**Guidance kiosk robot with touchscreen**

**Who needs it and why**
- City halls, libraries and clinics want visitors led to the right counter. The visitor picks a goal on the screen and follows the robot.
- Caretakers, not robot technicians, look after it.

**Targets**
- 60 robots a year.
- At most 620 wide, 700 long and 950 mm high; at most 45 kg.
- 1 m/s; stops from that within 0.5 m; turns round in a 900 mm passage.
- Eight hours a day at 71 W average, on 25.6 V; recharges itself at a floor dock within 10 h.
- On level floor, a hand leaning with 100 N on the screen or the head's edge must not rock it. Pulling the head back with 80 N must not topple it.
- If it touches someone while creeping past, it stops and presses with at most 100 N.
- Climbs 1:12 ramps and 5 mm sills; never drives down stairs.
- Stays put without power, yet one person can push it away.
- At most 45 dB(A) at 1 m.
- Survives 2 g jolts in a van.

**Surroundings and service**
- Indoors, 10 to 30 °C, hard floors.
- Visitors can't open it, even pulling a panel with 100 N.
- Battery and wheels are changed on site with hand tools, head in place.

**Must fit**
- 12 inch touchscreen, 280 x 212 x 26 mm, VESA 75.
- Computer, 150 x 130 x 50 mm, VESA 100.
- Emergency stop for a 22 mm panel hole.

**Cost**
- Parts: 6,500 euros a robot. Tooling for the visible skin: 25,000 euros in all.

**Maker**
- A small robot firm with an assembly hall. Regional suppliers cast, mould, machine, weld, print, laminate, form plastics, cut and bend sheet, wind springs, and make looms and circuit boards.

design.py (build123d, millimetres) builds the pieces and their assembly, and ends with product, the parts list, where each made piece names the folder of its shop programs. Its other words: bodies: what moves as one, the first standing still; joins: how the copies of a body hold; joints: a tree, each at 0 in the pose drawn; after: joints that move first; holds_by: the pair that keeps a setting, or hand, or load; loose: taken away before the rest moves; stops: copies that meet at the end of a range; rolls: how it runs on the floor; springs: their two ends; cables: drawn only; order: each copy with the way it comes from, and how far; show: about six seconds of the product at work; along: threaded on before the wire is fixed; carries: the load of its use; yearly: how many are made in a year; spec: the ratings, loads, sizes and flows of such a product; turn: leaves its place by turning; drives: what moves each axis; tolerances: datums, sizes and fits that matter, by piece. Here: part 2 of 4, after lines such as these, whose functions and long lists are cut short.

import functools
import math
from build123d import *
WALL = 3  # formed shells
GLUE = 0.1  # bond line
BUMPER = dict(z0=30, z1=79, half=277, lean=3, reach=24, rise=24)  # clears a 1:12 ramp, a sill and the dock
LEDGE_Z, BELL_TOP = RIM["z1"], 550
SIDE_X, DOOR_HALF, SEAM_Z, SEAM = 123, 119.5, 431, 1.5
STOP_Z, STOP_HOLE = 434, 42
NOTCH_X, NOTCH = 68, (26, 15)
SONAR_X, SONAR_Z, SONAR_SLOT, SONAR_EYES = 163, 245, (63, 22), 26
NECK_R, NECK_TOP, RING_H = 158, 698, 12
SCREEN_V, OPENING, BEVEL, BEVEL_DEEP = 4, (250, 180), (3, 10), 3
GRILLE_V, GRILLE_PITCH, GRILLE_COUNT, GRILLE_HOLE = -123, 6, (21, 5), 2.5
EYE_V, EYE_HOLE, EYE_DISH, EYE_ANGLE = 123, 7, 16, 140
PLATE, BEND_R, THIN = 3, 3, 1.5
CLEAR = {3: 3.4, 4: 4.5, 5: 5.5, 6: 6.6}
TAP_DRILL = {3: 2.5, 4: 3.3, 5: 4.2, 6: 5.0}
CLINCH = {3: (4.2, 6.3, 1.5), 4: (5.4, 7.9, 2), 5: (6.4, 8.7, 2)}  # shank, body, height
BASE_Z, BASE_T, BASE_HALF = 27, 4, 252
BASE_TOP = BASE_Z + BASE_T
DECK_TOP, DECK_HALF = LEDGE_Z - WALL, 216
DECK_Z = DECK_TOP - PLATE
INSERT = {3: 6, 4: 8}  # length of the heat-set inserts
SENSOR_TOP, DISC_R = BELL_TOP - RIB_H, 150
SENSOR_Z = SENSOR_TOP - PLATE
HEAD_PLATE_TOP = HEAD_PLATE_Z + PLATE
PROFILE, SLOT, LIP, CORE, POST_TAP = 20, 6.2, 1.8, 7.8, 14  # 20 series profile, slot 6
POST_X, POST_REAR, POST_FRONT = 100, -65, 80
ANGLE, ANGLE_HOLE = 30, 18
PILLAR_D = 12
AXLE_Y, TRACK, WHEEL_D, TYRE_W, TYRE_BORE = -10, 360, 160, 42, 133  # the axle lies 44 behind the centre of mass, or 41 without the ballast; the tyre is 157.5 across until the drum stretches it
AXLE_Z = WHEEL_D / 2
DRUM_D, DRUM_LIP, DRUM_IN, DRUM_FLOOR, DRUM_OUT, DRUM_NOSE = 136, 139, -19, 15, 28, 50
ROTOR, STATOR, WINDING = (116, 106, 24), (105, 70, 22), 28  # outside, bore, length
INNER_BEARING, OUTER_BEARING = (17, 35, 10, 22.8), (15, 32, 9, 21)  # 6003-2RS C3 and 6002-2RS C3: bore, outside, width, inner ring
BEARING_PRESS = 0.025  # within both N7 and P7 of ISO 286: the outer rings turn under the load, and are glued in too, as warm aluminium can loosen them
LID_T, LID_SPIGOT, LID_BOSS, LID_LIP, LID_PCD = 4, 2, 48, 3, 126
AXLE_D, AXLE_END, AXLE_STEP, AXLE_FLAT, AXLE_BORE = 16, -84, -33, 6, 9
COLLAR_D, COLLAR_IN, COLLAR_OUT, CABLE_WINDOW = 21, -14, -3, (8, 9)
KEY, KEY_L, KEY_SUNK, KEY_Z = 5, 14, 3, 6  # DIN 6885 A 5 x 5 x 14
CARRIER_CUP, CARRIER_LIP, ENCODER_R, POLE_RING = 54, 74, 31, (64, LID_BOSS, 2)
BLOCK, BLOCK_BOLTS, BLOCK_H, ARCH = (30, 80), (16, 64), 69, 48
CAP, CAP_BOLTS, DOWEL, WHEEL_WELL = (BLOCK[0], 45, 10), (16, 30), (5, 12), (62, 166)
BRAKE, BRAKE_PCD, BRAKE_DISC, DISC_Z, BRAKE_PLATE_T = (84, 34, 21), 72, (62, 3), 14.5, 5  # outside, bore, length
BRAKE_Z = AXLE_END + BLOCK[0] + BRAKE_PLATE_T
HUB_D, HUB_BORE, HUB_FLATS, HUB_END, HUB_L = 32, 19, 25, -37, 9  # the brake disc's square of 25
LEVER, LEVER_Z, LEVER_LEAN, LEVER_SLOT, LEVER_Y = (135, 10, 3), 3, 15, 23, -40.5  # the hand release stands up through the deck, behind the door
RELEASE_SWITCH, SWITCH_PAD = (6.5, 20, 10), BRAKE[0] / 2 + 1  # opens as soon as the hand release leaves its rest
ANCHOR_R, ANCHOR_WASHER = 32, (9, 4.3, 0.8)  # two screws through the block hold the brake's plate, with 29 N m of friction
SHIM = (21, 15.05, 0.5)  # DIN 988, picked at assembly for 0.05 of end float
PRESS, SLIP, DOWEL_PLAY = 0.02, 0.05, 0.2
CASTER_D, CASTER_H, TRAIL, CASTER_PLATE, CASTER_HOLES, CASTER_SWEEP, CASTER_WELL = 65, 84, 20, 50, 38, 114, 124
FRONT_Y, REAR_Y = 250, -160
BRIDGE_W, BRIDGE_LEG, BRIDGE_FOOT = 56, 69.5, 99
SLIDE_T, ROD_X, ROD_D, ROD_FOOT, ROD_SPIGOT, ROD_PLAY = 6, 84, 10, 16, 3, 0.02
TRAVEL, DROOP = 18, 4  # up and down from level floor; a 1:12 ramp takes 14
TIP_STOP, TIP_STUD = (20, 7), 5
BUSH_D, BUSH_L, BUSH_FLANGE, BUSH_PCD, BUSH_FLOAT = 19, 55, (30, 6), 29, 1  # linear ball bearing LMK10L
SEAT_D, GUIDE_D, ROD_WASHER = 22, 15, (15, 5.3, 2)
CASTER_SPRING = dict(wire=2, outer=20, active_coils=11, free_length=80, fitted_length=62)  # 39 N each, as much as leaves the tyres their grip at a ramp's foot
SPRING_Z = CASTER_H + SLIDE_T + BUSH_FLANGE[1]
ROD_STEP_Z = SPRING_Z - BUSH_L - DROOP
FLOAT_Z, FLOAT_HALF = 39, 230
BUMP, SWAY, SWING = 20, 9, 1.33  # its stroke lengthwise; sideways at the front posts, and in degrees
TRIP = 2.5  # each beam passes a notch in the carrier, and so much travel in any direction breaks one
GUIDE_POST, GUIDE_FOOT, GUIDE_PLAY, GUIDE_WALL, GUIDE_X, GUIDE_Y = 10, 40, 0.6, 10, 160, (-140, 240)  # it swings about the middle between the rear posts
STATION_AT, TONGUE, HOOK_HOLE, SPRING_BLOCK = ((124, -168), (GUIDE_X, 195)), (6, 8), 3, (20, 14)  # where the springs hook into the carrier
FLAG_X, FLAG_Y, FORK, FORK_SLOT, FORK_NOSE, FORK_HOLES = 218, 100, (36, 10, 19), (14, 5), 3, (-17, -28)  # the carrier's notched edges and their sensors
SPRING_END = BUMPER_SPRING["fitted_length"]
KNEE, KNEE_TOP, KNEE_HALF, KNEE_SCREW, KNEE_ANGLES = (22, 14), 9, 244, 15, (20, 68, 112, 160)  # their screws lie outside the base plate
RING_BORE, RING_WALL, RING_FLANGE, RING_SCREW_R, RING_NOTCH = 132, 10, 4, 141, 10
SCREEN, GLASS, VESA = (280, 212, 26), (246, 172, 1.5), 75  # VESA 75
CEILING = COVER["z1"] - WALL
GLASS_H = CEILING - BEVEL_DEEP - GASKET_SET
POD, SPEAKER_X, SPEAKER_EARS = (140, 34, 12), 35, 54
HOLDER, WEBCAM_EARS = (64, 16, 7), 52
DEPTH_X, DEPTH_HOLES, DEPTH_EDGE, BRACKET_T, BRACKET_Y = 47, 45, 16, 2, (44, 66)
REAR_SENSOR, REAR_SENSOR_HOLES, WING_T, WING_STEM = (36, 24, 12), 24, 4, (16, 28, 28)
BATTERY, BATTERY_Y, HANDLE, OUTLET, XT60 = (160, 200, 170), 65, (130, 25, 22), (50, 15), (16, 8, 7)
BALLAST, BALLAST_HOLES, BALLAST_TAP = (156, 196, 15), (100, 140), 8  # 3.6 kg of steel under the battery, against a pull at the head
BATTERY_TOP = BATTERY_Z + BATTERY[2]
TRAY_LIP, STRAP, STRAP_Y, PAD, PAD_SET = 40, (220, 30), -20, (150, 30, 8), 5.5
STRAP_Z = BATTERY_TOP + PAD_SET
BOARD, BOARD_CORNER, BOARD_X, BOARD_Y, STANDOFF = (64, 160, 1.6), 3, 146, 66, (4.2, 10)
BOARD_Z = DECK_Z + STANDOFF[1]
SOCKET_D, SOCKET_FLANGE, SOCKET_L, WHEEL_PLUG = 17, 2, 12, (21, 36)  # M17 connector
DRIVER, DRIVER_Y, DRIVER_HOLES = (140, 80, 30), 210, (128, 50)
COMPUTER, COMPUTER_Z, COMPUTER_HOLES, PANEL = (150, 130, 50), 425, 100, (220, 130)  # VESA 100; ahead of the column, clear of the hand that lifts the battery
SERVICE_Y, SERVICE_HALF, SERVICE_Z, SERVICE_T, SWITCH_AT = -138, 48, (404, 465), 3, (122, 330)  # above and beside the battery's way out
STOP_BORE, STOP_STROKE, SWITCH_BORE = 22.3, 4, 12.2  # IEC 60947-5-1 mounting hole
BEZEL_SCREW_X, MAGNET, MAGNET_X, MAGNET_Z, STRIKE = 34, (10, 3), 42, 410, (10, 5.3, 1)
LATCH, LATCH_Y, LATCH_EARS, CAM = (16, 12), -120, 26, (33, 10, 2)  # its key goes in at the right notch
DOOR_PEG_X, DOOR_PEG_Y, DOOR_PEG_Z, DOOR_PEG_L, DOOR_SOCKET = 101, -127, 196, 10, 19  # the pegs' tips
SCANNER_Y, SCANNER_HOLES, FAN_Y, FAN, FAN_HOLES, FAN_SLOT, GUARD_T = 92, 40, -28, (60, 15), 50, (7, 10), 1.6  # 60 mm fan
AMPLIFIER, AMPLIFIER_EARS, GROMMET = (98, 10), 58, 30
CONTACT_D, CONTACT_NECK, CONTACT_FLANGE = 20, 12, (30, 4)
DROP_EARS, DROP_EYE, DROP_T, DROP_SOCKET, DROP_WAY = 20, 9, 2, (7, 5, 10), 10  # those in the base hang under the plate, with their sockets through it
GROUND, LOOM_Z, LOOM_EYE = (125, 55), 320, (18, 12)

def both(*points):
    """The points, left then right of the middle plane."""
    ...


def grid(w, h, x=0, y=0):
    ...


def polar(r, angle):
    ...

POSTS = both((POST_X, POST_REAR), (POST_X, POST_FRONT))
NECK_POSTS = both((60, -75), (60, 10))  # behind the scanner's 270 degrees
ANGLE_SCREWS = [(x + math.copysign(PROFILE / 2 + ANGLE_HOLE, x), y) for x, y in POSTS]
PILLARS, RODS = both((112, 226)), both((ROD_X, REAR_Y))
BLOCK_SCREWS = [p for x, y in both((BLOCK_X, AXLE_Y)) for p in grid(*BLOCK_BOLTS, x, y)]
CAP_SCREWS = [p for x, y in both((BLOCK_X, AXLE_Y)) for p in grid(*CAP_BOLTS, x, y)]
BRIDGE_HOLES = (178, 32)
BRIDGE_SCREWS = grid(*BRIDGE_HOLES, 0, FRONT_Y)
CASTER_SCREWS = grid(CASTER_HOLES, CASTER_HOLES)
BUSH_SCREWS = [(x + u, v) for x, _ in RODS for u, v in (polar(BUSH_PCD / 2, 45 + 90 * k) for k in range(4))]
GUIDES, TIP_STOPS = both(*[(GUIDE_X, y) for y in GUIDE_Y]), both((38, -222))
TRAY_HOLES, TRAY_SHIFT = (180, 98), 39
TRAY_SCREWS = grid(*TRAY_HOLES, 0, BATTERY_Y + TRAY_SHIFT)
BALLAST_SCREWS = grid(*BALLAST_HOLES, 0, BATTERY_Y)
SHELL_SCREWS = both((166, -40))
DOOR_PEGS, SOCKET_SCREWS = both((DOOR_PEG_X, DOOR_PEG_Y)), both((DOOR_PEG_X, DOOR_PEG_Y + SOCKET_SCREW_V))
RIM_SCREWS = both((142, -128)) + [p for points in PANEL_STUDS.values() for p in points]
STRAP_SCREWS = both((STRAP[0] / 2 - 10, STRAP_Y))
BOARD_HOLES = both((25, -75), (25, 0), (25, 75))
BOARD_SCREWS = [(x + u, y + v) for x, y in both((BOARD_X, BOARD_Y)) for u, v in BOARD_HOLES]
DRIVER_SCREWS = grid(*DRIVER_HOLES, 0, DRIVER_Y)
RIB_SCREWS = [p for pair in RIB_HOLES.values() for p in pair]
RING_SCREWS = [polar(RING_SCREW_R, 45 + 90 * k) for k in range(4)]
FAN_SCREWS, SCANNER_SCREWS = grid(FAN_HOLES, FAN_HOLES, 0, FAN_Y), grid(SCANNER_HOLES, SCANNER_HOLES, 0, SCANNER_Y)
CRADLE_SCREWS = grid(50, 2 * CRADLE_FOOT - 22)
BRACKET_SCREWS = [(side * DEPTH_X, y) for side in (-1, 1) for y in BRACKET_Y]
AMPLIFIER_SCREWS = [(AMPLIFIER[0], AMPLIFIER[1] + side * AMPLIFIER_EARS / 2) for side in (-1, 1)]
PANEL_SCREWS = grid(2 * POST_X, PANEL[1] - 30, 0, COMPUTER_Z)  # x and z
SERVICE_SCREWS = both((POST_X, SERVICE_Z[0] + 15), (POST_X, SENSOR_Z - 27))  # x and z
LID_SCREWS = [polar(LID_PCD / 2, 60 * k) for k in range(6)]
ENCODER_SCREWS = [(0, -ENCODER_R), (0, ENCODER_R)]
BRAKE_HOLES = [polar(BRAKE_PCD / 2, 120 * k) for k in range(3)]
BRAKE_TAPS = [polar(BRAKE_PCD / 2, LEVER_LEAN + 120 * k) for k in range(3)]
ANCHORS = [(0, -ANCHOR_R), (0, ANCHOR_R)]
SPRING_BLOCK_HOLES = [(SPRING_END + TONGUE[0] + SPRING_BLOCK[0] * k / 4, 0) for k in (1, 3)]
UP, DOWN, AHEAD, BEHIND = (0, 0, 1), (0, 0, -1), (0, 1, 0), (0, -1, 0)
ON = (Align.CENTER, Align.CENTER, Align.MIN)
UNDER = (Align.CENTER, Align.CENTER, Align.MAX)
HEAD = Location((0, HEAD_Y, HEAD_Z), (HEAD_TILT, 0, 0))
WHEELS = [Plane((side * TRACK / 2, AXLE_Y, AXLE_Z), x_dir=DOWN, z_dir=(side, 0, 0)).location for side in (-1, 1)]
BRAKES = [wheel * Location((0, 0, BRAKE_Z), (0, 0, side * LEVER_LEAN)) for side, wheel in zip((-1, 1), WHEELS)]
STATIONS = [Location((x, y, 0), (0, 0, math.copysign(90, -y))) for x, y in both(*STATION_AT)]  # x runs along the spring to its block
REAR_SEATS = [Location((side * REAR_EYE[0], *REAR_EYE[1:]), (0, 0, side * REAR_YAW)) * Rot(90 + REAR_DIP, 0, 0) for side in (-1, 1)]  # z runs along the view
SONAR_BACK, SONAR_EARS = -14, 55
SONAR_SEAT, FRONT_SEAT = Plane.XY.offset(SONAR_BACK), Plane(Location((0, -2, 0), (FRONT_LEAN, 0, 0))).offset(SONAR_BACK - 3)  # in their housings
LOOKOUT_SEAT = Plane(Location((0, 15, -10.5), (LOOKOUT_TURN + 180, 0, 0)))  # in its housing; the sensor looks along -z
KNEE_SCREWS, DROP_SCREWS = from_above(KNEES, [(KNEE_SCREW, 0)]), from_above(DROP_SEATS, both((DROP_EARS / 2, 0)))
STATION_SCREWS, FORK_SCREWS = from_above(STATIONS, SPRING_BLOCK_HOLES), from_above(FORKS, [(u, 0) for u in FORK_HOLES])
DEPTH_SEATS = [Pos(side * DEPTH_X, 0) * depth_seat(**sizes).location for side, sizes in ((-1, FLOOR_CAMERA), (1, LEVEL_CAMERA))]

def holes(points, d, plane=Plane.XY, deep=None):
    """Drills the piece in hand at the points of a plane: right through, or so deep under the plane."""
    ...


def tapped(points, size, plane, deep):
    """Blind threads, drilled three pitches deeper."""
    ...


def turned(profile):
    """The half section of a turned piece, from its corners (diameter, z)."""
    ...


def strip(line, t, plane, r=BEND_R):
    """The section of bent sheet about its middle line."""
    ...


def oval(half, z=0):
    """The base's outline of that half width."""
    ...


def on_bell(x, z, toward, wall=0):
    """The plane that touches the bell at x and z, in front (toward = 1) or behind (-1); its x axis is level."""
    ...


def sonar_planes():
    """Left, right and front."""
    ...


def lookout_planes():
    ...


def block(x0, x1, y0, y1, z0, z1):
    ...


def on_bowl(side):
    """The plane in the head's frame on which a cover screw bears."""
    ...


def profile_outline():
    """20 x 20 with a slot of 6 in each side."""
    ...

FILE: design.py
def make_post(length):
    with BuildPart() as post:
        with BuildSketch():
            Polygon(*profile_outline(), align=None)
            Circle(TAP_DRILL[5] / 2, mode=Mode.SUBTRACT)
        extrude(amount=length)
        for z in (POST_TAP, length):
            holes([(0, 0)], 5, Plane.XY.offset(z), POST_TAP)
    return post.part


def make_deck_angle():
    with BuildPart() as angle:
        with BuildSketch():
            Polygon((0, 0), (ANGLE, 0), (ANGLE, PLATE), (PLATE, PLATE), (PLATE, ANGLE), (0, ANGLE), align=None)
        extrude(amount=PROFILE / 2, both=True)
        holes([(ANGLE_HOLE, 0)], CLINCH[5][0], Plane.XZ)
        holes([(ANGLE_HOLE, 0)], CLEAR[5], Plane.YZ)
    return angle.part


PILLAR_L, END_TAP, EDGE = DECK_Z - BASE_TOP, 11, 0.5


def make_deck_pillar():
    with BuildPart() as pillar:
        Cylinder(PILLAR_D / 2, PILLAR_L, align=ON)
        chamfer(pillar.edges().filter_by(GeomType.CIRCLE), EDGE)
        tapped([(0, 0)], 5, Plane.XY.offset(PILLAR_L), END_TAP)
        tapped([(0, 0)], 5, -Plane.XY, END_TAP)
    return pillar.part


def make_computer_panel():  # braces the column
    with BuildPart() as plate:
        with BuildSketch():
            RectangleRounded(*PANEL, 6)
            RectangleRounded(70, 70, 10, mode=Mode.SUBTRACT)
        extrude(amount=PLATE)
        holes([(x, z - COMPUTER_Z) for x, z in PANEL_SCREWS], CLEAR[5])
        holes(grid(COMPUTER_HOLES, COMPUTER_HOLES), CLEAR[4])
    return plate.part


def make_service_panel():  # its two feet reach up to the sensor deck, which sets its height
    foot, web, leg = POST_REAR - PROFILE / 2 - SERVICE_T / 2, SERVICE_Y + SERVICE_T / 2, SERVICE_HALF - SERVICE_T / 2
    end, (ear_x, ear_z) = POST_X + PROFILE / 2, SWITCH_AT
    with BuildPart() as plate:
        line = [(-end, foot), (-leg, foot), (-leg, web), (leg, web), (leg, foot), (end, foot)]
        extrude(strip(line, SERVICE_T, Plane.XY.offset(SERVICE_Z[0]), SERVICE_T), amount=SERVICE_Z[1] - SERVICE_Z[0], dir=UP)
        with BuildSketch(Plane.XZ.offset(-foot)):
            with Locations(*both((POST_X, SERVICE_Z[0]))):
                Rectangle(PROFILE, SENSOR_Z - SERVICE_Z[0], align=(Align.CENTER, Align.MIN))
            with Locations((POST_X, ear_z)):
                Rectangle(PROFILE, SERVICE_Z[0] - ear_z, align=(Align.CENTER, Align.MIN))
            with Locations((end - PROFILE, ear_z)):
                RectangleRounded(ear_x + 14 - end + PROFILE, 36, 5, align=(Align.MIN, Align.CENTER))
        extrude(amount=SERVICE_T / 2, both=True)
        holes(SERVICE_SCREWS, CLEAR[5], Plane.XZ)
        holes([(0, STOP_Z)], STOP_BORE, Plane.XZ)
        holes([SWITCH_AT], SWITCH_BORE, Plane.XZ)
        holes(both((BEZEL_SCREW_X, STOP_Z)), CLEAR[3], Plane.XZ)
    return plate.part


def make_battery_tray():
    x, y = ((size + THIN) / 2 + 1 for size in BATTERY[:2])
    with BuildPart() as tray:
        for half, plane, wide, shift in ((x, Plane.XZ, 60, TRAY_SHIFT), (y, Plane.YZ, 140, 0)):
            line = [(-half, TRAY_LIP), (-half, THIN / 2), (half, THIN / 2), (half, TRAY_LIP)]
            extrude(Pos(0, shift) * strip(line, THIN, plane, THIN), amount=wide / 2, both=True)
        with BuildSketch():
            Rectangle(BATTERY[0] - 4, BATTERY[1] - 4)
            with Locations(*[(0, TRAY_SHIFT + side * TRAY_HOLES[1] / 2) for side in (-1, 1)]):
                RectangleRounded(TRAY_HOLES[0] + 16, 20, 3)
        extrude(amount=THIN)
        holes(grid(*TRAY_HOLES, 0, TRAY_SHIFT), CLEAR[4])
        holes(grid(*BALLAST_HOLES), CLEAR[6])
    return tray.part


def make_ballast():  # lies in the battery's tray, screwed from under the base plate
    with BuildPart() as ballast:
        Box(*BALLAST, align=ON)
        tapped(grid(*BALLAST_HOLES), 6, -Plane.XY, BALLAST_TAP)
    return ballast.part


def make_battery_strap():
    end, leg, foot, top = STRAP[0] / 2, BATTERY[0] / 2 + PLATE, PLATE / 2, STRAP_Z - DECK_TOP + PLATE / 2
    with BuildPart() as strap:
        line = [(-end, foot), (-leg, foot), (-leg, top), (leg, top), (leg, foot), (end, foot)]
        extrude(strip(line, PLATE, Plane.XZ), amount=STRAP[1] / 2, both=True)
        holes([(x, 0) for x, y in STRAP_SCREWS], CLEAR[5])
    return strap.part


def make_battery_pad():
    with BuildPart() as pad:
        with BuildSketch():
            RectangleRounded(*PAD[:2], 3)
        extrude(amount=PAD[2])
    return pad.part


def make_board():  # the power board and the base controller share their outline
    with BuildPart() as board:
        with BuildSketch():
            RectangleRounded(*BOARD[:2], BOARD_CORNER)
        extrude(amount=BOARD[2])
        holes(BOARD_HOLES, 3.2)
    return board.part


CONTACT_HEAD, CONTACT_L, CONTACT_THREAD = 2, 24, 15


def make_charging_contact():
    relief = CONTACT_L - CONTACT_THREAD
    with BuildPart() as contact:
        revolve(turned([(0, -CONTACT_HEAD), (CONTACT_D - 2, -CONTACT_HEAD), (CONTACT_D, 1 - CONTACT_HEAD), (CONTACT_D, 0), (5, 0), (5, relief - 2), (3.8, relief - 2),
                        (3.8, relief), (5, relief), (5, CONTACT_L - 0.6), (3.8, CONTACT_L), (0, CONTACT_L)]))
    return contact.part


def make_contact_bush():
    d, t = CONTACT_FLANGE
    with BuildPart() as bush:
        revolve(turned([(5.2, -t), (d, -t), (d, 0), (CONTACT_NECK, 0), (CONTACT_NECK, BASE_T - 1), (CONTACT_NECK - 1, BASE_T - EDGE), (5.2, BASE_T - EDGE)]))
    return bush.part


def make_disc(d, bore):  # bumper cap and contact washer
    with BuildPart() as disc:
        revolve(turned([(bore, 0), (d, 0), (d, PLATE - EDGE), (d - 2 * EDGE, PLATE), (bore, PLATE)]))
    return disc.part


def make_bumper_cap():
    return make_disc(GUIDE_FOOT, CLEAR[4])


def make_contact_washer():
    return make_disc(CONTACT_D, CLEAR[5])


FLOAT_MID = FLOAT_Z + WALL / 2
GUIDE_H = FLOAT_Z - BASE_TOP + WALL + GUIDE_PLAY


def spring_eye():
    """A pad that ends at x = 0 with a tongue, and the hole behind it that takes a spring's hook."""
    with BuildSketch() as eye:
        RectangleRounded(SPRING_BLOCK[0], SPRING_BLOCK[1] + 4, 2, align=(Align.MAX, Align.CENTER))
        RectangleRounded(2 * TONGUE[0], TONGUE[1], 2)
        Circle(HOOK_HOLE / 2, align=(Align.MAX, Align.CENTER), mode=Mode.SUBTRACT)
    return eye.sketch


def make_bumper_carrier():  # of metal, to keep its shape under the springs; it stands just clear of the bumper's wall, which bears on its edge when struck
    half = BUMPER["half"] - WALL - EDGE - (FLOAT_Z + WALL - BUMPER["z0"]) * math.tan(math.radians(BUMPER["lean"]))
    long, eye = GUIDE_POST + 2 * BUMP, spring_eye()
    with BuildPart() as carrier:
        with BuildSketch():
            add(oval(half))
            add(oval(FLOAT_HALF), mode=Mode.SUBTRACT)
            with Locations(*both((TRACK / 2, AXLE_Y))):
                RectangleRounded(WHEEL_WELL[0] + 2, WHEEL_WELL[1] + BUMP, 16, mode=Mode.SUBTRACT)
            with Locations((0, FRONT_Y), (0, REAR_Y)):
                SlotOverall(CASTER_SWEEP + 2 * BUMP, CASTER_SWEEP + 2 * SWAY, rotation=90, mode=Mode.SUBTRACT)
            with Locations(*STATIONS):
                add(eye)
            for posts, wide in ((GUIDES[:2], GUIDE_POST + GUIDE_PLAY), (GUIDES[2:], GUIDE_POST + 2 * SWAY)):
                with Locations(*posts):
                    SlotOverall(long + 2 * GUIDE_WALL, wide + 2 * GUIDE_WALL, rotation=90)
                    SlotOverall(long, wide, rotation=90, mode=Mode.SUBTRACT)
            with Locations(*both((FLAG_X + GUIDE_WALL, FLAG_Y))):
                RectangleRounded(2 * GUIDE_WALL, 3 * BUMP, 3)  # keeps a beam broken to the end of the stroke
            with Locations(*both((FLAG_X, FLAG_Y))):
                SlotOverall(4 * TRIP, 2 * TRIP, mode=Mode.SUBTRACT)
        extrude(amount=WALL)
        holes(KNEE_SCREWS, CLEAR[3])
    return carrier.part


def make_bumper_knee():  # bonded under the bumper's flat top while it is screwed on the carrier
    (long, wide), high = KNEE, BUMPER["z1"] - 2 * WALL - FLOAT_Z
    with BuildPart() as knee:
        with BuildSketch(Plane.XZ):
            Polygon((0, 0), (long, 0), (long, high / 2), (KNEE_TOP, high), (0, high), align=None)
        extrude(amount=wide / 2, both=True)
        holes([(KNEE_SCREW, 0)], 3 + 1, -Plane.XY, INSERT[3] + 2)  # for an M3 insert
    return knee.part


def make_bumper_post():
    foot = FLOAT_Z - BASE_TOP
    with BuildPart() as post:
        revolve(turned([(CLEAR[4], 0), (GUIDE_FOOT, 0), (GUIDE_FOOT, foot - EDGE), (GUIDE_FOOT - 2 * EDGE, foot), (GUIDE_POST, foot),
                        (GUIDE_POST, GUIDE_H - EDGE), (GUIDE_POST - 2 * EDGE, GUIDE_H), (CLEAR[4], GUIDE_H)]))
    return post.part


def make_bumper_block():  # holds a spring's fixed hook; screwed from under the base plate
    (long, wide), high, face = SPRING_BLOCK, FLOAT_Z - BASE_TOP, SPRING_END + TONGUE[0]
    with BuildPart() as seat:
        add(block(face, face + long, -wide / 2, wide / 2, 0, high + WALL))
        extrude(Location((SPRING_END, 0, high), (0, 0, 180)) * spring_eye(), amount=WALL)
        holes(SPRING_BLOCK_HOLES, 2.3)
    return seat.part


def make_spring(sizes):
    with BuildPart() as spring:
        Cylinder(sizes["outer"] / 2, sizes["fitted_length"], align=ON)
        holes([(0, 0)], sizes["outer"] - 2 * sizes["wire"])
    return spring.part


def make_caster_bridge():
    foot, top = PLATE / 2, CASTER_H - BASE_TOP + PLATE / 2
    with BuildPart() as bridge:
        line = [(-BRIDGE_FOOT, foot), (-BRIDGE_LEG, foot), (-BRIDGE_LEG, top), (BRIDGE_LEG, top), (BRIDGE_LEG, foot), (BRIDGE_FOOT, foot)]
        extrude(strip(line, PLATE, Plane.XZ), amount=BRIDGE_W / 2, both=True)
        holes(grid(*BRIDGE_HOLES), CLEAR[5])
        holes(CASTER_SCREWS, CLINCH[5][0])
    return bridge.part


def make_caster_slide():  # its bearings float in their holes, and are screwed tight once they sit on the rods
    with BuildPart() as slide:
        with BuildSketch():
            RectangleRounded(2 * ROD_X + BUSH_FLANGE[0] + 8, BRIDGE_W, 14)
        extrude(amount=SLIDE_T)
        holes(CASTER_SCREWS, 5)
        holes(BUSH_SCREWS, 4)
        holes(both((ROD_X, 0)), BUSH_D + BUSH_FLOAT)
    return slide.part


def make_guide_rod():  # its spigot sits in a reamed hole of the base plate, and its shoulder is the caster's lower stop
    step, d, spigot = ROD_STEP_Z - BASE_TOP, ROD_D - ROD_PLAY, ROD_D - SLIP
    with BuildPart() as rod:
        revolve(turned([(0, -ROD_SPIGOT), (spigot - 2 * EDGE, -ROD_SPIGOT), (spigot, EDGE - ROD_SPIGOT), (spigot, 0), (ROD_FOOT - 2 * EDGE, 0), (ROD_FOOT, EDGE),
                        (ROD_FOOT, step), (d, step), (d, PILLAR_L - EDGE), (d - 2 * EDGE, PILLAR_L), (0, PILLAR_L)]))
        tapped([(0, 0)], 5, Plane.XY.offset(PILLAR_L), END_TAP)
        tapped([(0, 0)], 5, -Plane.XY.offset(-ROD_SPIGOT), END_TAP)
    return rod.part


SLEEVE_Z = SPRING_Z + TRAVEL


def make_stop_sleeve():  # the caster's upper stop and spring seat
    seat, top = SPRING_Z + CASTER_SPRING["fitted_length"] - SLEEVE_Z, DECK_Z - SLEEVE_Z
    with BuildPart() as sleeve:
        revolve(turned([(ROD_D + 0.2, 0), (GUIDE_D - 2 * EDGE, 0), (GUIDE_D, EDGE), (GUIDE_D, seat), (SEAT_D, seat), (SEAT_D, top), (ROD_D + 0.2, top)]))
    return sleeve.part


ARCH_H, BLOCK_TAP, DOWEL_DEEP = AXLE_Z - BASE_TOP - AXLE_FLAT + 1, 16, DOWEL[1] - BASE_T + 1
CARRIER_SEAT, SHOULDER = INNER_BEARING[0] - 2 * PRESS, DRUM_FLOOR - SHIM[2]
AXLE_TIP, LID_OUT, LID_IN = DRUM_FLOOR + OUTER_BEARING[2], DRUM_IN - LID_T, DRUM_IN + LID_SPIGOT
INNER_BEARING_Z, WINDOW_Z = COLLAR_IN - INNER_BEARING[2], (COLLAR_IN + COLLAR_OUT) / 2


def make_axle_block():  # an arch over the base plate's opening; the robot's weight seats the axle in it
    with BuildPart() as seat:
        Box(*BLOCK, BLOCK_H, align=ON)
        with BuildSketch(Plane.YZ):
            Rectangle(ARCH, 2 * ARCH_H)
            with Locations((0, AXLE_Z - BASE_TOP - AXLE_D / 2)):
                SlotOverall(2 * AXLE_D, AXLE_D, rotation=90)
        extrude(amount=BLOCK[0], both=True, mode=Mode.SUBTRACT)
        tapped(grid(*BLOCK_BOLTS), 6, -Plane.XY, BLOCK_TAP)
        tapped(grid(*CAP_BOLTS), 6, -Plane.XY.offset(ARCH_H), BLOCK_TAP)
        holes([(y, AXLE_Z - BASE_TOP) for _, y in ANCHORS], CLEAR[4], Plane.YZ)
        pins = [(0, side * BLOCK_BOLTS[1] / 2) for side in (-1, 1)]
        holes(pins, DOWEL[0] - PRESS, -Plane.XY, DOWEL_DEEP)
        holes(pins, DOWEL[0] - 0.2, -Plane.XY, DOWEL_DEEP + 1)
    return seat.part


def make_axle_cap():  # bears on the axle's flat, 1 clear of the block
    with BuildPart() as cap:
        Box(*CAP, align=ON)
        holes(grid(*CAP_BOLTS), CLEAR[6])
    return cap.part


def make_axle():
    clamp, inner, seat, outer = AXLE_D - SLIP, INNER_BEARING[0], CARRIER_SEAT, OUTER_BEARING[0]
    with BuildPart() as axle:
        revolve(turned([(0, AXLE_END), (clamp - 2 * EDGE, AXLE_END), (clamp, AXLE_END + EDGE), (clamp, AXLE_STEP), (inner, AXLE_STEP + 1), (inner, COLLAR_IN),
                        (COLLAR_D, COLLAR_IN), (COLLAR_D, COLLAR_OUT), (seat, COLLAR_OUT), (seat, SHOULDER - 0.3), (seat - 0.6, SHOULDER), (outer, SHOULDER),
                        (outer, AXLE_TIP - EDGE), (outer - 2 * EDGE, AXLE_TIP), (0, AXLE_TIP)]))
        holes([(0, 0)], AXLE_BORE, Plane.XY.offset(COLLAR_OUT - 1), COLLAR_OUT - 1 - AXLE_END)
        add(block(AXLE_FLAT, AXLE_D, -AXLE_D, AXLE_D, AXLE_END, BRAKE_Z), mode=Mode.SUBTRACT)
        for floor, z, (wide, long) in ((0, WINDOW_Z, CABLE_WINDOW), (INNER_BEARING[0] / 2 - KEY_SUNK, KEY_Z, (KEY, KEY_L))):
            with BuildSketch(Plane.YZ.offset(floor)):
                with Locations((0, z)):
                    SlotOverall(long, wide, rotation=90)
            extrude(amount=COLLAR_D, mode=Mode.SUBTRACT)
    return axle.part


KEYWAY_TO, CARRIER_END, CARRIER_TAP, DRUM_TAP = INNER_BEARING[0] / 2 + 2.3, STATOR[2] / 2 + 2, 6, 10


def make_stator_carrier():
    bore, d, end = INNER_BEARING[0], STATOR[1] - GLUE, STATOR[2] / 2
    with BuildPart() as carrier:
        revolve(turned([(CARRIER_CUP, -end), (d - 2 * EDGE, -end), (d, EDGE - end), (d, end), (CARRIER_LIP, end), (CARRIER_LIP, CARRIER_END), (bore, CARRIER_END),
                        (bore, COLLAR_OUT + EDGE), (bore + 2 * EDGE, COLLAR_OUT), (CARRIER_CUP, COLLAR_OUT)]))
        add(block(0, KEYWAY_TO, -KEY / 2, KEY / 2, -end, CARRIER_END), mode=Mode.SUBTRACT)
        tapped(ENCODER_SCREWS, 3, -Plane.XY.offset(-end), CARRIER_TAP)
    return carrier.part


def make_wheel_drum():
    bore, seat, lip, stop = ROTOR[0], OUTER_BEARING[1] - BEARING_PRESS, TYRE_W / 2, ROTOR[2] / 2
    with BuildPart() as drum:
        revolve(turned([(bore + 2 * EDGE, DRUM_IN), (DRUM_D - 2 * EDGE, DRUM_IN), (DRUM_D, DRUM_IN + EDGE), (DRUM_D, lip), (DRUM_LIP, lip), (DRUM_LIP, lip + 2),
                        (DRUM_NOSE, DRUM_OUT), (0, DRUM_OUT), (0, AXLE_TIP + 1.5), (seat - 5, AXLE_TIP + 1.5), (seat - 5, AXLE_TIP), (seat, AXLE_TIP),
                        (seat, DRUM_FLOOR + EDGE), (seat + 2 * EDGE, DRUM_FLOOR), (bore - 4, DRUM_FLOOR), (bore - 4, stop), (bore, stop), (bore, DRUM_IN + EDGE)]))
        tapped(LID_SCREWS, 4, -Plane.XY.offset(DRUM_IN), DRUM_TAP)
    return drum.part


def make_wheel_lid():  # its lip and the drum's keep the tyre on, and its square hub turns the brake's disc
    seat, spigot, d, out = INNER_BEARING[1] - BEARING_PRESS, ROTOR[0] - SLIP, DRUM_D - 1, INNER_BEARING_Z - LID_LIP
    with BuildPart() as lid:
        revolve(turned([(HUB_BORE, HUB_END), (HUB_D - 2, HUB_END), (HUB_D, HUB_END + 1), (HUB_D, out), (LID_BOSS, out), (LID_BOSS + 8, LID_OUT), (DRUM_LIP, LID_OUT),
                        (DRUM_LIP, -TYRE_W / 2), (d, -TYRE_W / 2), (d, DRUM_IN), (spigot, DRUM_IN), (spigot, LID_IN - EDGE), (spigot - 2 * EDGE, LID_IN),
                        (LID_BOSS - GLUE, LID_IN), (LID_BOSS - GLUE, COLLAR_IN), (seat + 2 * EDGE, COLLAR_IN), (seat, COLLAR_IN - EDGE), (seat, INNER_BEARING_Z),
                        (seat - 5, INNER_BEARING_Z), (seat - 5, INNER_BEARING_Z - EDGE), (HUB_BORE, INNER_BEARING_Z - EDGE)]))
        with BuildSketch(Plane.XY.offset(HUB_END)):
            Circle(HUB_D)
            Rectangle(HUB_FLATS - GLUE, HUB_FLATS - GLUE, mode=Mode.SUBTRACT)
        extrude(amount=HUB_L, mode=Mode.SUBTRACT)
        holes(LID_SCREWS, CLEAR[4])
    return lid.part


def make_brake_plate():  # screwed to the axle block; the axle's flat lines up its holes, and it is turned over for the left wheel
    with BuildPart() as plate:
        with BuildSketch():
            Circle(BRAKE[0] / 2)
            Circle(AXLE_D / 2 + GLUE, mode=Mode.SUBTRACT)
            with Locations((AXLE_FLAT + GLUE, 0)):
                Rectangle(AXLE_D, AXLE_D, align=(Align.MIN, Align.CENTER))
        extrude(amount=BRAKE_PLATE_T)
        holes(BRAKE_TAPS + ANCHORS, 4)
    return plate.part


def make_ring(outside, bore, high):
    with BuildPart() as ring:
        Cylinder(outside / 2, high, align=ON)
        holes([(0, 0)], bore)
    return ring.part


def make_race(outside, bore, high):
    with BuildPart() as race:
        add(make_ring(outside, bore, high))
        chamfer(race.edges().filter_by(GeomType.CIRCLE), 0.3)
    return race.part


def make_inner_race(sizes):
    return make_race(sizes[3], sizes[0], sizes[2])


def make_outer_race(sizes):  # with the balls and seals
    return make_race(sizes[1], sizes[3] + 0.4, sizes[2])


def make_stator():
    d, bore, long = STATOR
    with BuildPart() as stator:
        Cylinder(d / 2, long)
        with PolarLocations(d / 2 - 2, 18, start_angle=10):
            Box(8, 2, long, mode=Mode.SUBTRACT)
        with PolarLocations((d + bore) / 4 + 0.5, 18):
            Box(11, 12, WINDING)  # coils
        holes([(0, 0)], bore)
    return stator.part


def make_rotor():
    d, bore, long = ROTOR
    with BuildPart() as rotor:
        Cylinder((d - GLUE) / 2, long)
        holes([(0, 0)], bore)
        with PolarLocations(bore / 2, 20):
            Box(5, 2, long, mode=Mode.SUBTRACT)  # between the magnets
    return rotor.part


def make_tyre():
    with BuildPart() as tyre:
        with BuildSketch(Plane.XZ) as section:
            with Locations(((WHEEL_D + TYRE_BORE) / 4, 0)):
                Rectangle((WHEEL_D - TYRE_BORE) / 2, TYRE_W)
            fillet(section.vertices().group_by(Axis.X)[-1], 8)
        revolve()
    return tyre.part


def make_key():
    with BuildPart() as key:
        with BuildSketch(Plane.YZ):
            SlotOverall(KEY_L, KEY, rotation=90)
        extrude(amount=KEY)
    return key.part


def make_window_grommet():
    wide, long = CABLE_WINDOW
    with BuildPart() as grommet:
        for grow, floor, top, mode in ((0, AXLE_BORE / 2, COLLAR_D / 2, Mode.ADD), (1.5, COLLAR_D / 2, COLLAR_D / 2 + 1, Mode.ADD), (-1.2, 0, COLLAR_D, Mode.SUBTRACT)):
            with BuildSketch(Plane.YZ.offset(floor)):
                SlotOverall(long + grow, wide + grow, rotation=90)
            extrude(amount=top - floor, mode=mode)
    return grommet.part

def make_axle_grommet():
    with BuildPart() as grommet:
        revolve(turned([(AXLE_BORE - 1, -1.5), (AXLE_BORE + 2.5, -1.5), (AXLE_BORE + 2.5, 0), (AXLE_BORE, 0), (AXLE_BORE, 5), (AXLE_BORE - 2, 5), (AXLE_BORE - 2, 0)]))
    return grommet.part


def make_encoder():
    with BuildPart() as board:
        with BuildSketch():
            Circle(STATOR[1] / 2 - 1)
            Circle(21, mode=Mode.SUBTRACT)
            Polygon((0, 0), polar(50, 13), polar(50, 72), align=None, mode=Mode.SUBTRACT)  # the phase leads pass here
        extrude(amount=-1.6)
        holes(ENCODER_SCREWS, 3.2)
        add(block(25, 32, -3, 3, -3.4, -1.6))  # read head
        add(block(21.5, 25.5, -8, 4, 0, 6))  # socket
    return board.part


def make_brake_body():
    (d, bore, long), (disc, t), (reach, wide, thick) = BRAKE, BRAKE_DISC, LEVER
    with BuildPart() as body:
        revolve(turned([(bore, 0), (d, 0), (d, long), (bore, long), (bore, DISC_Z + t + GLUE), (disc + 1, DISC_Z + t + GLUE), (disc + 1, DISC_Z - GLUE), (bore, DISC_Z - GLUE)]))
        with BuildSketch(Plane.XY.offset(LEVER_Z)):
            with Locations((-reach, 0)):
                RectangleRounded(reach - bore, wide, 4, align=(Align.MIN, Align.CENTER))
        extrude(amount=thick)
        with Locations((-SWITCH_PAD, 0, LEVER_Z)):
            Box(4, RELEASE_SWITCH[1], thick + 1 + RELEASE_SWITCH[2], align=(Align.MIN, Align.CENTER, Align.MIN))
        holes(BRAKE_HOLES, CLEAR[4])
    return body.part


def make_release_switch():  # z = 0 lies on the lever, which holds its plunger
    with BuildPart() as switch:
        Cylinder(1.5, 1, align=ON)
        with Locations((0, 0, 1)):
            Box(*RELEASE_SWITCH, align=ON)
    return switch.part


def make_brake_disc():
    with BuildPart() as disc:
        with BuildSketch():
            Circle(BRAKE_DISC[0] / 2)
            RectangleRounded(HUB_FLATS, HUB_FLATS, 2, mode=Mode.SUBTRACT)
        extrude(amount=BRAKE_DISC[1])
    return disc.part


def make_wheel_socket():
    d, top = SOCKET_D, SOCKET_FLANGE
    with BuildPart() as socket:
        revolve(turned([(0, -SOCKET_L), (d, -SOCKET_L), (d, 0), (WHEEL_PLUG[0], 0), (WHEEL_PLUG[0], top), (d, top), (d, top + SOCKET_L), (0, top + SOCKET_L)]))
    return socket.part


def make_wheel_plug():  # it passes the deck's grommet with the wheel's leads
    d, long = WHEEL_PLUG
    with BuildPart() as plug:
        revolve(turned([(SOCKET_D, 0), (d, 0), (d, long - 10), (d - 5, long), (0, long), (0, SOCKET_L + 1), (SOCKET_D, SOCKET_L + 1)]))
    return plug.part


def make_linear_bearing():  # z = 0 lies under the flange
    wide, thick = BUSH_FLANGE
    with BuildPart() as bearing:
        with BuildSketch():
            RectangleRounded(wide, wide, 3)
        extrude(amount=thick)
        Cylinder(BUSH_D / 2, BUSH_L - thick, align=UNDER)
        holes([(0, 0)], ROD_D)
        holes([(x - ROD_X, y) for x, y in BUSH_SCREWS[4:]], CLEAR[4])
    return bearing.part


def make_caster_plate():
    with BuildPart() as plate:
        with BuildSketch(Plane.XY.offset(CASTER_H)):
            RectangleRounded(CASTER_PLATE, CASTER_PLATE, 5)
        extrude(amount=-PLATE)
        revolve(turned([(0, 56), (11, 56), (11, 59), (8, 59), (8, 74), (32, 74), (32, CASTER_H - PLATE), (0, CASTER_H - PLATE)]))
        holes(CASTER_SCREWS, CLEAR[5])
    return plate.part


def make_caster_fork():
    with BuildPart() as fork:
        with BuildSketch(Plane.YZ):
            Polygon((14, 68), (-30, 68), (-TRAIL - 12, 40), (-TRAIL - 8, 22), (-TRAIL + 8, 22), (14, 50), align=None)
        extrude(amount=7, both=True)
        with Locations((0, 0, 67)):
            Cylinder(16, 7, align=ON)
        revolve(turned([(0, 55.8), (11.2, 55.8), (11.2, 59.1), (8.1, 59.1), (8.1, 74), (0, 74)]), mode=Mode.SUBTRACT)
        holes([(-TRAIL, CASTER_D / 2)], 8.1, Plane.YZ)
    return fork.part


def make_caster_wheel():
    half = [(8, 7.2), (CASTER_D - 4, 7.2), (CASTER_D, 9.2), (CASTER_D, 21), (CASTER_D - 4, 23), (50, 23), (46, 20), (0, 20)]
    with BuildPart() as wheel:
        revolve(turned([(d, -z) for d, z in half[::-1]] + half))
    return wheel.part


def make_tip_stop():  # z = 0 lies under the base plate
    d, high = TIP_STOP
    with BuildPart() as glide:
        Cylinder(d / 2, high, align=UNDER)
        fillet(glide.edges().sort_by(Axis.Z)[0], 2)
        Cylinder(5 / 2, TIP_STUD, align=ON)
    return glide.part


def make_battery():
    (long, wide, high), top, outlet = HANDLE, BATTERY[2], (OUTLET[0], OUTLET[1] - BATTERY_Y, BATTERY[2])
    with BuildPart() as battery:
        Box(*BATTERY, align=ON)
        fillet(battery.edges().filter_by(Axis.Z), 6)
        extrude(strip([(-long / 2, top - 2), (20 - long / 2, top + high), (long / 2 - 20, top + high), (long / 2, top - 2)], 2, Plane.XZ, 10), amount=wide / 2, both=True)  # carrying handle
        with Locations(outlet):
            Box(XT60[0] + 4, XT60[1] + 4, 3, align=ON)
            with Locations((0, 0, 3)):
                Box(*XT60, align=UNDER, mode=Mode.SUBTRACT)
    return battery.part


def make_battery_plug():  # z = 0 lies on its socket's face
    with BuildPart() as plug:
        Box(XT60[0], XT60[1] + 2 * PRESS, XT60[2], align=UNDER)  # its sprung pins grip in the socket
        Box(XT60[0] + 2, XT60[1] + 2, 16, align=ON)
    return plug.part


def make_latch_body():  # z = 0 lies on the bezel's back
    (d, long), wide = LATCH, CAM[1]
    with BuildPart() as body:
        revolve(turned([(wide, -long - CAM[2]), (d, -long - CAM[2]), (d, long), (wide + 2, long), (wide + 2, long - 3), (wide, long - 3)]))
        add(block(-wide / 2, d, -d, wide / 2, -2 * long, -long), mode=Mode.SUBTRACT)  # what is left stops the cam at both ends
        with BuildSketch():
            SlotOverall(LATCH_EARS + 8, d)
            Circle(wide / 2, mode=Mode.SUBTRACT)
        extrude(amount=-2)
        holes(both((LATCH_EARS / 2, 0)), 3.2)
    return body.part


def make_latch_cam():
    long, (reach, wide, thick) = LATCH[1], CAM
    with BuildPart() as cam:
        revolve(turned([(0, -long - thick), (wide - GLUE, -long - thick), (wide - GLUE, long - 3), (wide + 2 - GLUE, long - 3), (wide + 2 - GLUE, long), (0, long)]))
        add(block(-wide / 2, wide / 2, -reach, -1, -long - thick, -long))
        with BuildSketch(Plane.XY.offset(long)):
            RegularPolygon(2.5, 6, major_radius=False)
        extrude(amount=-5, mode=Mode.SUBTRACT)
    return cam.part


def make_loom_clip():  # slides into the profile's slot and grips its lips
    bore, high = LOOM_EYE
    with BuildPart() as clip:
        with BuildSketch(Plane.XZ):
            Polygon((-5, -LIP - 1.2), (5, -LIP - 1.2), (5, -LIP), (3, -LIP), (3, 0), (7, 0), (7, 6), (-7, 6), (-7, 0), (-3, 0), (-3, -LIP), (-5, -LIP), align=None)
            with Locations((0, high)):
                Circle(bore / 2 + 2)
                Circle(bore / 2, mode=Mode.SUBTRACT)
        extrude(amount=2.9, both=True)
    return clip.part


def make_cable_lug(size):
    with BuildPart() as lug:
        Cylinder(size + 1, 1, align=ON)
        add(block(-3, 3, -size - 12, 0, 0, 1))
        add(block(-3, 3, -size - 12, -size - 3, 0, 6))
        holes([(0, 0)], size + 0.4)
    return lug.part


def make_motor_driver():
    w, d, h = DRIVER
    with BuildPart() as driver:
        Box(w, d, PLATE, align=ON)
        Box(w - 26, d, h, align=ON)
        with Locations((0, 8, h)), GridLocations(8, 1, 13, 1):
            Box(4, d - 16, 6, align=UNDER, mode=Mode.SUBTRACT)  # fins
        with Locations(*[(x, 8 - d / 2, h) for x in (-42, -14, 14, 42)]):
            Box(20, 10, 6, align=ON)  # plugs
        holes(grid(*DRIVER_HOLES), CLEAR[4])
    return driver.part


def make_computer():
    w, h, t = COMPUTER
    with BuildPart() as computer:
        Box(w, h, t, align=ON)
        fillet(computer.edges().filter_by(Axis.Z), 5)
        with Locations((0, 0, t)), GridLocations(9, 1, 15, 1):
            Box(5, h, 10, align=UNDER, mode=Mode.SUBTRACT)  # fins
        holes(grid(COMPUTER_HOLES, COMPUTER_HOLES), 4, -Plane.XY, 8)
    return computer.part


def make_scanner():
    with BuildPart() as scanner:
        Box(50, 50, 35, align=ON)
        fillet(scanner.edges().filter_by(Axis.Z), 3)
        revolve(turned([(0, 35), (48, 35), (48, 39), (42, 60), (42, 68), (38, 70), (0, 70)]))
        holes(grid(SCANNER_HOLES, SCANNER_HOLES), 3, -Plane.XY, 7)
    return scanner.part


def make_depth_camera():
    with BuildPart() as camera:
        with BuildSketch():
            SlotOverall(90, 25)
        extrude(amount=25)
        holes([(x, 0) for x in (-32, -17, 12, 33)], 9, Plane.XY.offset(25), 1)
        holes(both((DEPTH_HOLES / 2, 0)), 3, -Plane.XY, 5)
    return camera.part


def make_rear_sensor():
    with BuildPart() as sensor:
        with BuildSketch():
            RectangleRounded(*REAR_SENSOR[:2], 3)
        extrude(amount=REAR_SENSOR[2])
        holes(both((6, 0)), 8, Plane.XY.offset(REAR_SENSOR[2]), 1)
        holes(both((REAR_SENSOR_HOLES / 2, 0)), 3, -Plane.XY, 6)
    return sensor.part


def make_fan():
    size, high = FAN
    with BuildPart() as fan:
        with BuildSketch():
            RectangleRounded(size, size, 4)
            Circle(size / 2 - 1.5, mode=Mode.SUBTRACT)
            Circle(12)
        extrude(amount=high)
        with PolarLocations(20, 4, start_angle=45):
            Box(20, 3, 2, align=ON)
        with Locations((0, 0, 9)), PolarLocations(19, 7):
            Box(16, 13, 1, rotation=(35, 0, 0))
        holes(grid(FAN_HOLES, FAN_HOLES), CLEAR[4])
    return fan.part


def make_fan_guard():
    with BuildPart() as guard:
        with BuildSketch():
            for r in range(FAN[0] // 2 - 2, 0, -7):
                Circle(r)
                Circle(r - GUARD_T, mode=Mode.SUBTRACT)
            for turn in (45, -45):
                Rectangle(FAN_HOLES * math.sqrt(2), GUARD_T, rotation=turn)
            with Locations(*grid(FAN_HOLES, FAN_HOLES)):
                Circle(4)
        extrude(amount=GUARD_T)
        holes(grid(FAN_HOLES, FAN_HOLES), CLEAR[4])
    return guard.part


def make_grommet():
    with BuildPart() as grommet:
        lip, bore = GROMMET + 5, GROMMET - 6
        revolve(turned([(bore, -2), (lip, -2), (lip, 0), (GROMMET, 0), (GROMMET, PLATE), (lip, PLATE), (lip, PLATE + 2), (bore, PLATE + 2)]))
    return grommet.part


def make_screen_case():
    with BuildPart() as case:
        Box(*SCREEN, align=UNDER)
        fillet(case.edges().filter_by(Axis.Z), 5)
        Box(*GLASS, align=UNDER, mode=Mode.SUBTRACT)
        holes(grid(VESA, VESA), 4, -Plane.XY.offset(-SCREEN[2]), 8)
    return case.part


def make_screen_glass():
    with BuildPart() as glass:
        Box(*GLASS, align=UNDER)
    return glass.part


def make_speaker():
    with BuildPart() as speaker:
        with BuildSketch():
            RectangleRounded(SPEAKER_EARS + 8, 28, 4)
        extrude(amount=-2)
        with BuildSketch():
            SlotOverall(42, 22)
        extrude(amount=-7)
        Cylinder(9, 14, align=UNDER)
        holes(both((SPEAKER_EARS / 2, 0)), 3.2)
    return speaker.part


def make_webcam():
    with BuildPart() as camera:
        Box(WEBCAM_EARS + 8, 10, 1.5, align=UNDER)
        Box(9, 9, 5, align=ON)
        Cylinder(EYE_HOLE / 2 - 0.4, HOLDER[2] + 1, align=ON)
        holes(both((WEBCAM_EARS / 2, 0)), 2.4)
    return camera.part


def make_amplifier():
    with BuildPart() as amplifier:
        Box(32, AMPLIFIER_EARS + 10, 2, align=ON)
        Box(32, AMPLIFIER_EARS - 10, 14, align=ON)
        holes([(0, side * AMPLIFIER_EARS / 2) for side in (-1, 1)], CLEAR[3])
    return amplifier.part


def make_sonar():
    with BuildPart() as sonar:
        Box(SONAR_EARS + 6, 20, 1.6, align=UNDER)
        Box(11, 6, 7, align=UNDER)  # socket
        with Locations(*both((SONAR_EYES / 2, 0))):
            Cylinder(8, 12, align=ON)
        holes(both((SONAR_EARS / 2, 0)), 2.4)
    return sonar.part


def make_drop_sensor():
    with BuildPart() as sensor:
        Box(DROP_EARS + 8, 12, DROP_T, align=ON)
        Box(*DROP_SOCKET, align=ON)
        Cylinder(4, 2, align=UNDER)
        holes(both((DROP_EARS / 2, 0)), 3.2)
    return sensor.part


def make_bumper_sensor():  # its beam lies on the z axis
    with BuildPart() as sensor:
        with Locations((FORK_NOSE, 0, FORK[2] / 2)):
            Box(*FORK, align=(Align.MAX, Align.CENTER, Align.CENTER))
            Box(FORK_SLOT[0], FORK[1], FORK_SLOT[1], align=(Align.MAX, Align.CENTER, Align.CENTER), mode=Mode.SUBTRACT)
        holes([(u, 0) for u in FORK_HOLES], 3, -Plane.XY, 8)
    return sensor.part


def make_stop_switch():
    with BuildPart() as switch:
        revolve(turned([(0, -36), (20, -36), (20, -14), (22, -14), (22, 0), (29, 0), (29, 12), (12.1, 12), (12.1, 9), (16.1, 9), (16.1, 6 - STOP_STROKE), (0, 6 - STOP_STROKE)]))
    return switch.part


def make_stop_button():
    with BuildPart() as button:
        with BuildSketch(Plane.XZ):
            with BuildLine():
                under = 13 + STOP_STROKE
                Polyline((20, 28), (20, under + 2), (18, under), (6, under), (6, 9), (8, 9), (8, 6), (0, 6), (0, 32))
                TangentArc((0, 32), (20, 28), tangent=(1, 0))
            make_face()
        revolve()
        add(block(-0.7, 0.7, -3, 3, 29, 33), mode=Mode.SUBTRACT)  # the sunk cap gives no grip, so a key releases it
    return button.part


def make_main_switch():
    with BuildPart() as switch:
        Box(18, 30, 24, align=UNDER)
        Cylinder(6, 11, align=ON)
        with Locations(Location((0, 0, 10), (-11, 0, 0))):
            Cone(2, 2.5, 16, align=ON)
    return switch.part


# ---- Standard fasteners ----
HEADS = {"ISO4762": {4: (7, 4, 3), 5: (8.5, 5, 4), 6: (10, 6, 5)}, "ISO7380": {3: (5.7, 1.65, 2), 4: (7.6, 2.2, 2.5), 5: (9.5, 2.75, 3), 6: (10.5, 3.3, 4)},
         "TAPPING": {2.2: (4.2, 1.83, 1.5), 2.9: (5.5, 2.41, 2)}}  # across, high, key


@functools.cache
def make_screw(name):
    kind, size = name.split()
    d, long = map(float, size.lstrip("M").split("x"))
    across, high, key = HEADS[kind][d]
    crown = {"ISO4762": [(across, 0.9 * high), (0.9 * across, high)], "ISO7380": [(across, 0.15 * high), (0.8 * across, 0.62 * high), (0.45 * across, high)],
             "TAPPING": [(across, 0.58 * high), (0.66 * across, high)]}[kind]
    point = [(0.2 * d, -long), (d, 0.8 * d - long)] if kind == "TAPPING" else [(0.78 * d, -long), (d, 0.12 * d - long)]
    with BuildPart() as screw:
        revolve(turned([(0, -long), *point, (d, 0), (across, 0), *crown, (0, high)]))
        with BuildSketch(Plane.XY.offset(high)):
            RegularPolygon(key / 2, 6, major_radius=False)
        extrude(amount=-0.55 * high, mode=Mode.SUBTRACT)
    return screw.part


def make_hex_screw(size, long, flats, high):
    with BuildPart() as screw:
        revolve(turned([(0, -long), (0.78 * size, -long), (size, 0.12 * size - long), (size, 0), (0, 0)]))
        with BuildSketch():
            RegularPolygon(flats / 2, 6, major_radius=False)
        extrude(amount=high)
    return screw.part


def make_insert(size):
    with BuildPart() as insert:
        Cylinder((size + 1) / 2, INSERT[size], align=UNDER)
        holes([(0, 0)], size)
    return insert.part


def make_nut(size, flats, high):
    with BuildPart() as nut:
        with BuildSketch():
            RegularPolygon(flats / 2, 6, major_radius=False)
            Circle(size / 2, mode=Mode.SUBTRACT)
        extrude(amount=high)
    return nut.part


def make_clinch_nut(size):
    shank, across, high = CLINCH[size]
    with BuildPart() as nut:
        revolve(turned([(size, -0.9), (shank, -0.9), (shank, 0), (across, 0), (across, high), (size, high)]))
    return nut.part


def make_slot_nut():  # z = 0 lies under the slot's lips
    with BuildPart() as nut:
        with BuildSketch(Plane.XZ):
            Polygon((-2.9, 1.2), (-2.9, 0), (-5, 0), (-5, -1.8), (-3.4, -3.4), (3.4, -3.4), (5, -1.8), (5, 0), (2.9, 0), (2.9, 1.2), align=None)
        extrude(amount=5, both=True)
        holes([(0, 0)], 5)
    return nut.part


def make_pin(d, long, edge):
    with BuildPart() as pin:
        Cylinder(d / 2, long, align=ON)
        chamfer(pin.edges().filter_by(GeomType.CIRCLE), edge)
    return pin.part


# ---- Places ----
def level(points, z, way=UP, frame=Location()):
    """Places at the points of one height, with z along way."""
    return [frame * Plane((x, y, z), z_dir=way).location for x, y in points]


def upright(points, y, way):
    """Places at the points (x, z) of an upright plane, with z along way and y upright."""
    return [Plane((x, y, z), x_dir=(-way[1], 0, 0), z_dir=way).location for x, z in points]


def post_sides(gap):
    """Places on the column posts' outer faces, where the deck's angles are screwed."""
    return [Plane((x + math.copysign(PROFILE / 2 + gap, x), y, DECK_Z - ANGLE_HOLE), x_dir=AHEAD, z_dir=(x, 0, 0)).location for x, y in POSTS]


FRONT_FACE, REAR_FACE = POST_FRONT + PROFILE / 2, POST_REAR - PROFILE / 2
CASTERS = [Pos(0, FRONT_Y), Pos(0, REAR_Y)]
ANGLES = [Plane((x + math.copysign(PROFILE / 2, x), y, DECK_Z), x_dir=(x, 0, 0), z_dir=(0, x, 0)).location for x, y in POSTS]
HOUSINGS, LOOKOUTS = [plane.location for plane in sonar_planes()], [plane.location for plane in lookout_planes()]
SONARS = [housing * seat.location for housing, seat in zip(HOUSINGS, (SONAR_SEAT, SONAR_SEAT, FRONT_SEAT))]
AHEAD_DROPS = [housing * LOOKOUT_SEAT.location for housing in LOOKOUTS]
CATCHES = [on_bell(side * MAGNET_X, MAGNET_Z, -1, WALL).location for side in (-1, 1)]
STOP, SWITCH = upright([(0, STOP_Z)], SERVICE_Y, BEHIND)[0], upright([SWITCH_AT], REAR_FACE, BEHIND)[0]
LATCH_AT, DOOR_CATCHES = upright([(NOTCH_X, SEAM_Z)], LATCH_Y, BEHIND)[0], upright(both((DOOR_PEG_X, DOOR_PEG_Z)), DOOR_PEG_Y, BEHIND)
BRAKE_PLATES = [WHEELS[0] * Location((0, 0, BRAKE_Z), (180, 0, 0)), WHEELS[1] * Pos(0, 0, BRAKE_Z - BRAKE_PLATE_T)]
SCREEN_AT, POD_AT, HOLDER_AT = HEAD * Pos(0, SCREEN_V, GLASS_H), HEAD * Pos(0, GRILLE_V, CEILING), HEAD * Pos(0, EYE_V, CEILING)
SPEAKERS = [POD_AT * Pos(x, 0, -POD[2]) for x in (-SPEAKER_X, SPEAKER_X)]
OUTLET_Z = BATTERY_TOP + 3
NUT_M5 = (5, 8, 4.7)
CONTACT_TOP = BASE_TOP + PLATE + NUT_M5[2]  # the lug lies between two nuts, so no plastic creeps under it
COVER_SEATS = [HEAD * on_bowl(side).location for side in (-1, 1)]
LOOM_CLIPS = upright([(POST_X, LOOM_Z)], POST_REAR + PROFILE / 2, AHEAD) + upright(both((POST_X, LOOM_Z)), POST_FRONT - PROFILE / 2, BEHIND)

FASTENERS = {  # name: what it is, and where its copies sit; those in wheels, axle blocks, casters and the base plate go in with threadlocker
    "Block screw": ("ISO7380 M6x16", level(BLOCK_SCREWS, BASE_Z, DOWN)),
    "Clamp screw": ("ISO4762 M6x25", level(CAP_SCREWS, AXLE_Z - AXLE_FLAT - CAP[2], DOWN)),  # tightened crosswise to 4 N m, in service too: the cap spans a gap and the axle is hollow
    "Lid screw": ("ISO7380 M4x12", [p for w in WHEELS for p in level(LID_SCREWS, LID_OUT, DOWN, w)]),
    "Encoder screw": ("ISO7380 M3x6", [p for w in WHEELS for p in level(ENCODER_SCREWS, -STATOR[2] / 2 - 1.6, DOWN, w)]),
    "Bridge screw": ("ISO7380 M5x10", level(BRIDGE_SCREWS, BASE_TOP + PLATE)),
    "Ground screw": ("ISO7380 M4x6", level([GROUND], BASE_TOP + 1)),
    "Brake screw": ("ISO7380 M4x25", [p for b in BRAKES for p in level(BRAKE_HOLES, BRAKE[2], UP, b)]),
    "Anchor screw": ("ISO4762 M4x35", [p for w in WHEELS for p in level(ANCHORS, AXLE_END - ANCHOR_WASHER[2], DOWN, w)]),
    "Bearing screw": ("ISO4762 M4x12", level(BUSH_SCREWS, SPRING_Z, UP, CASTERS[1])),
    "Rod screw": ("ISO7380 M5x12", level(RODS, BASE_Z - ROD_WASHER[2], DOWN)),
    "Knee screw": ("ISO7380 M3x8", level(KNEE_SCREWS, FLOAT_Z, DOWN)),
    "Lookout screw": ("TAPPING 2.9x9.5", [p for s in AHEAD_DROPS for p in level(both((DROP_EARS / 2, 0)), DROP_T, UP, s)]),
    "Latch screw": ("TAPPING 2.9x9.5", level(both((LATCH_EARS / 2, 0)), -2, DOWN, LATCH_AT)),
    "Socket screw": ("ISO7380 M4x10", level(SOCKET_SCREWS, DECK_TOP + PLATE)),
    "Rib screw": ("ISO7380 M4x10", level(RIB_SCREWS, SENSOR_Z, DOWN)),
    "Shell screw": ("ISO7380 M3x8", level(SHELL_SCREWS, BOARD_Z + PLATE)),
    "Cover screw": ("ISO7380 M3x8", COVER_SEATS),
    "Foot screw": ("ISO7380 M5x12", level(PILLARS + POSTS, BASE_Z, DOWN)),
    "Drop sensor screw": ("ISO7380 M3x6", level(DROP_SCREWS, BASE_Z - DROP_T, DOWN)),
    "Cap screw": ("ISO7380 M4x20", level(GUIDES, BASE_TOP + GUIDE_H + PLATE)),
    "Spring block screw": ("TAPPING 2.9x13", level(STATION_SCREWS, BASE_Z, DOWN)),
    "Bumper sensor screw": ("ISO7380 M3x10", level(FORK_SCREWS, BASE_Z, DOWN)),
    "Tray screw": ("ISO7380 M4x6", level(TRAY_SCREWS, BASE_TOP + THIN)),
    "Ballast screw": ("ISO7380 M6x12", level(BALLAST_SCREWS, BASE_Z, DOWN)),
    "Angle screw": ("ISO7380 M5x8", post_sides(PLATE)),
    "Deck screw": ("ISO7380 M5x10", level(RODS + PILLARS + ANGLE_SCREWS, DECK_TOP)),
    "Board screw": ("ISO7380 M3x8", level(BOARD_SCREWS, BOARD_Z + BOARD[2])),
    "Driver screw": ("ISO7380 M4x10", level(DRIVER_SCREWS, DECK_TOP + PLATE)),
    "Strap screw": ("ISO7380 M5x10", level(STRAP_SCREWS, DECK_TOP + PLATE)),
    "Rim screw": ("ISO4762 M5x10", level(RIM_SCREWS, LEDGE_Z)),
    "Computer screw": ("ISO7380 M4x10", upright(grid(COMPUTER_HOLES, COMPUTER_HOLES, 0, COMPUTER_Z), FRONT_FACE, BEHIND)),
    "Panel screw": ("ISO7380 M5x8", upright(PANEL_SCREWS, FRONT_FACE + PLATE, AHEAD)),
    "Service screw": ("ISO7380 M5x8", upright(SERVICE_SCREWS, REAR_FACE - SERVICE_T, BEHIND)),
    "Bezel screw": ("TAPPING 2.9x9.5", upright(both((BEZEL_SCREW_X, STOP_Z)), SERVICE_Y + SERVICE_T, AHEAD)),
    "Column screw": ("ISO7380 M5x12", level(POSTS, SENSOR_TOP)),
    "Neck post screw": ("ISO7380 M5x12", level(NECK_POSTS, SENSOR_Z, DOWN)),
    "Scanner screw": ("ISO7380 M3x8", level(SCANNER_SCREWS, SENSOR_Z, DOWN)),
    "Fan screw": ("ISO4762 M4x25", level(FAN_SCREWS, SENSOR_TOP + FAN[1] + GUARD_T)),
    "Sonar screw": ("TAPPING 2.2x6.5", [p for s in SONARS for p in level(both((SONAR_EARS / 2, 0)), -1.6, DOWN, s)]),
    "Lower ring screw": ("ISO7380 M4x20", level(RING_SCREWS, BELL_TOP + RING_FLANGE)),
    "Upper ring screw": ("ISO7380 M4x12", level(RING_SCREWS, NECK_TOP - RING_FLANGE, DOWN)),
    "Head plate screw": ("ISO7380 M5x12", level(NECK_POSTS, HEAD_PLATE_TOP)),
    "Bracket screw": ("ISO7380 M4x8", level(BRACKET_SCREWS, HEAD_PLATE_TOP)),
    "Depth camera screw": ("ISO7380 M3x5", [p for s in DEPTH_SEATS for p in level(both((DEPTH_HOLES / 2, 0)), -BRACKET_T, DOWN, s)]),
    "Rear sensor screw": ("ISO7380 M3x8", [p for s in REAR_SEATS for p in level(both((REAR_SENSOR_HOLES / 2, 0)), -WING_T, DOWN, s)]),
    "Amplifier screw": ("ISO7380 M3x8", level(AMPLIFIER_SCREWS, HEAD_PLATE_TOP + 2)),
    "Screen screw": ("ISO7380 M4x10", level(grid(VESA, VESA), -SCREEN[2] - PLATE, DOWN, SCREEN_AT)),
    "Cradle screw": ("ISO7380 M4x10", level(CRADLE_SCREWS, HEAD_PLATE_TOP + PLATE)),
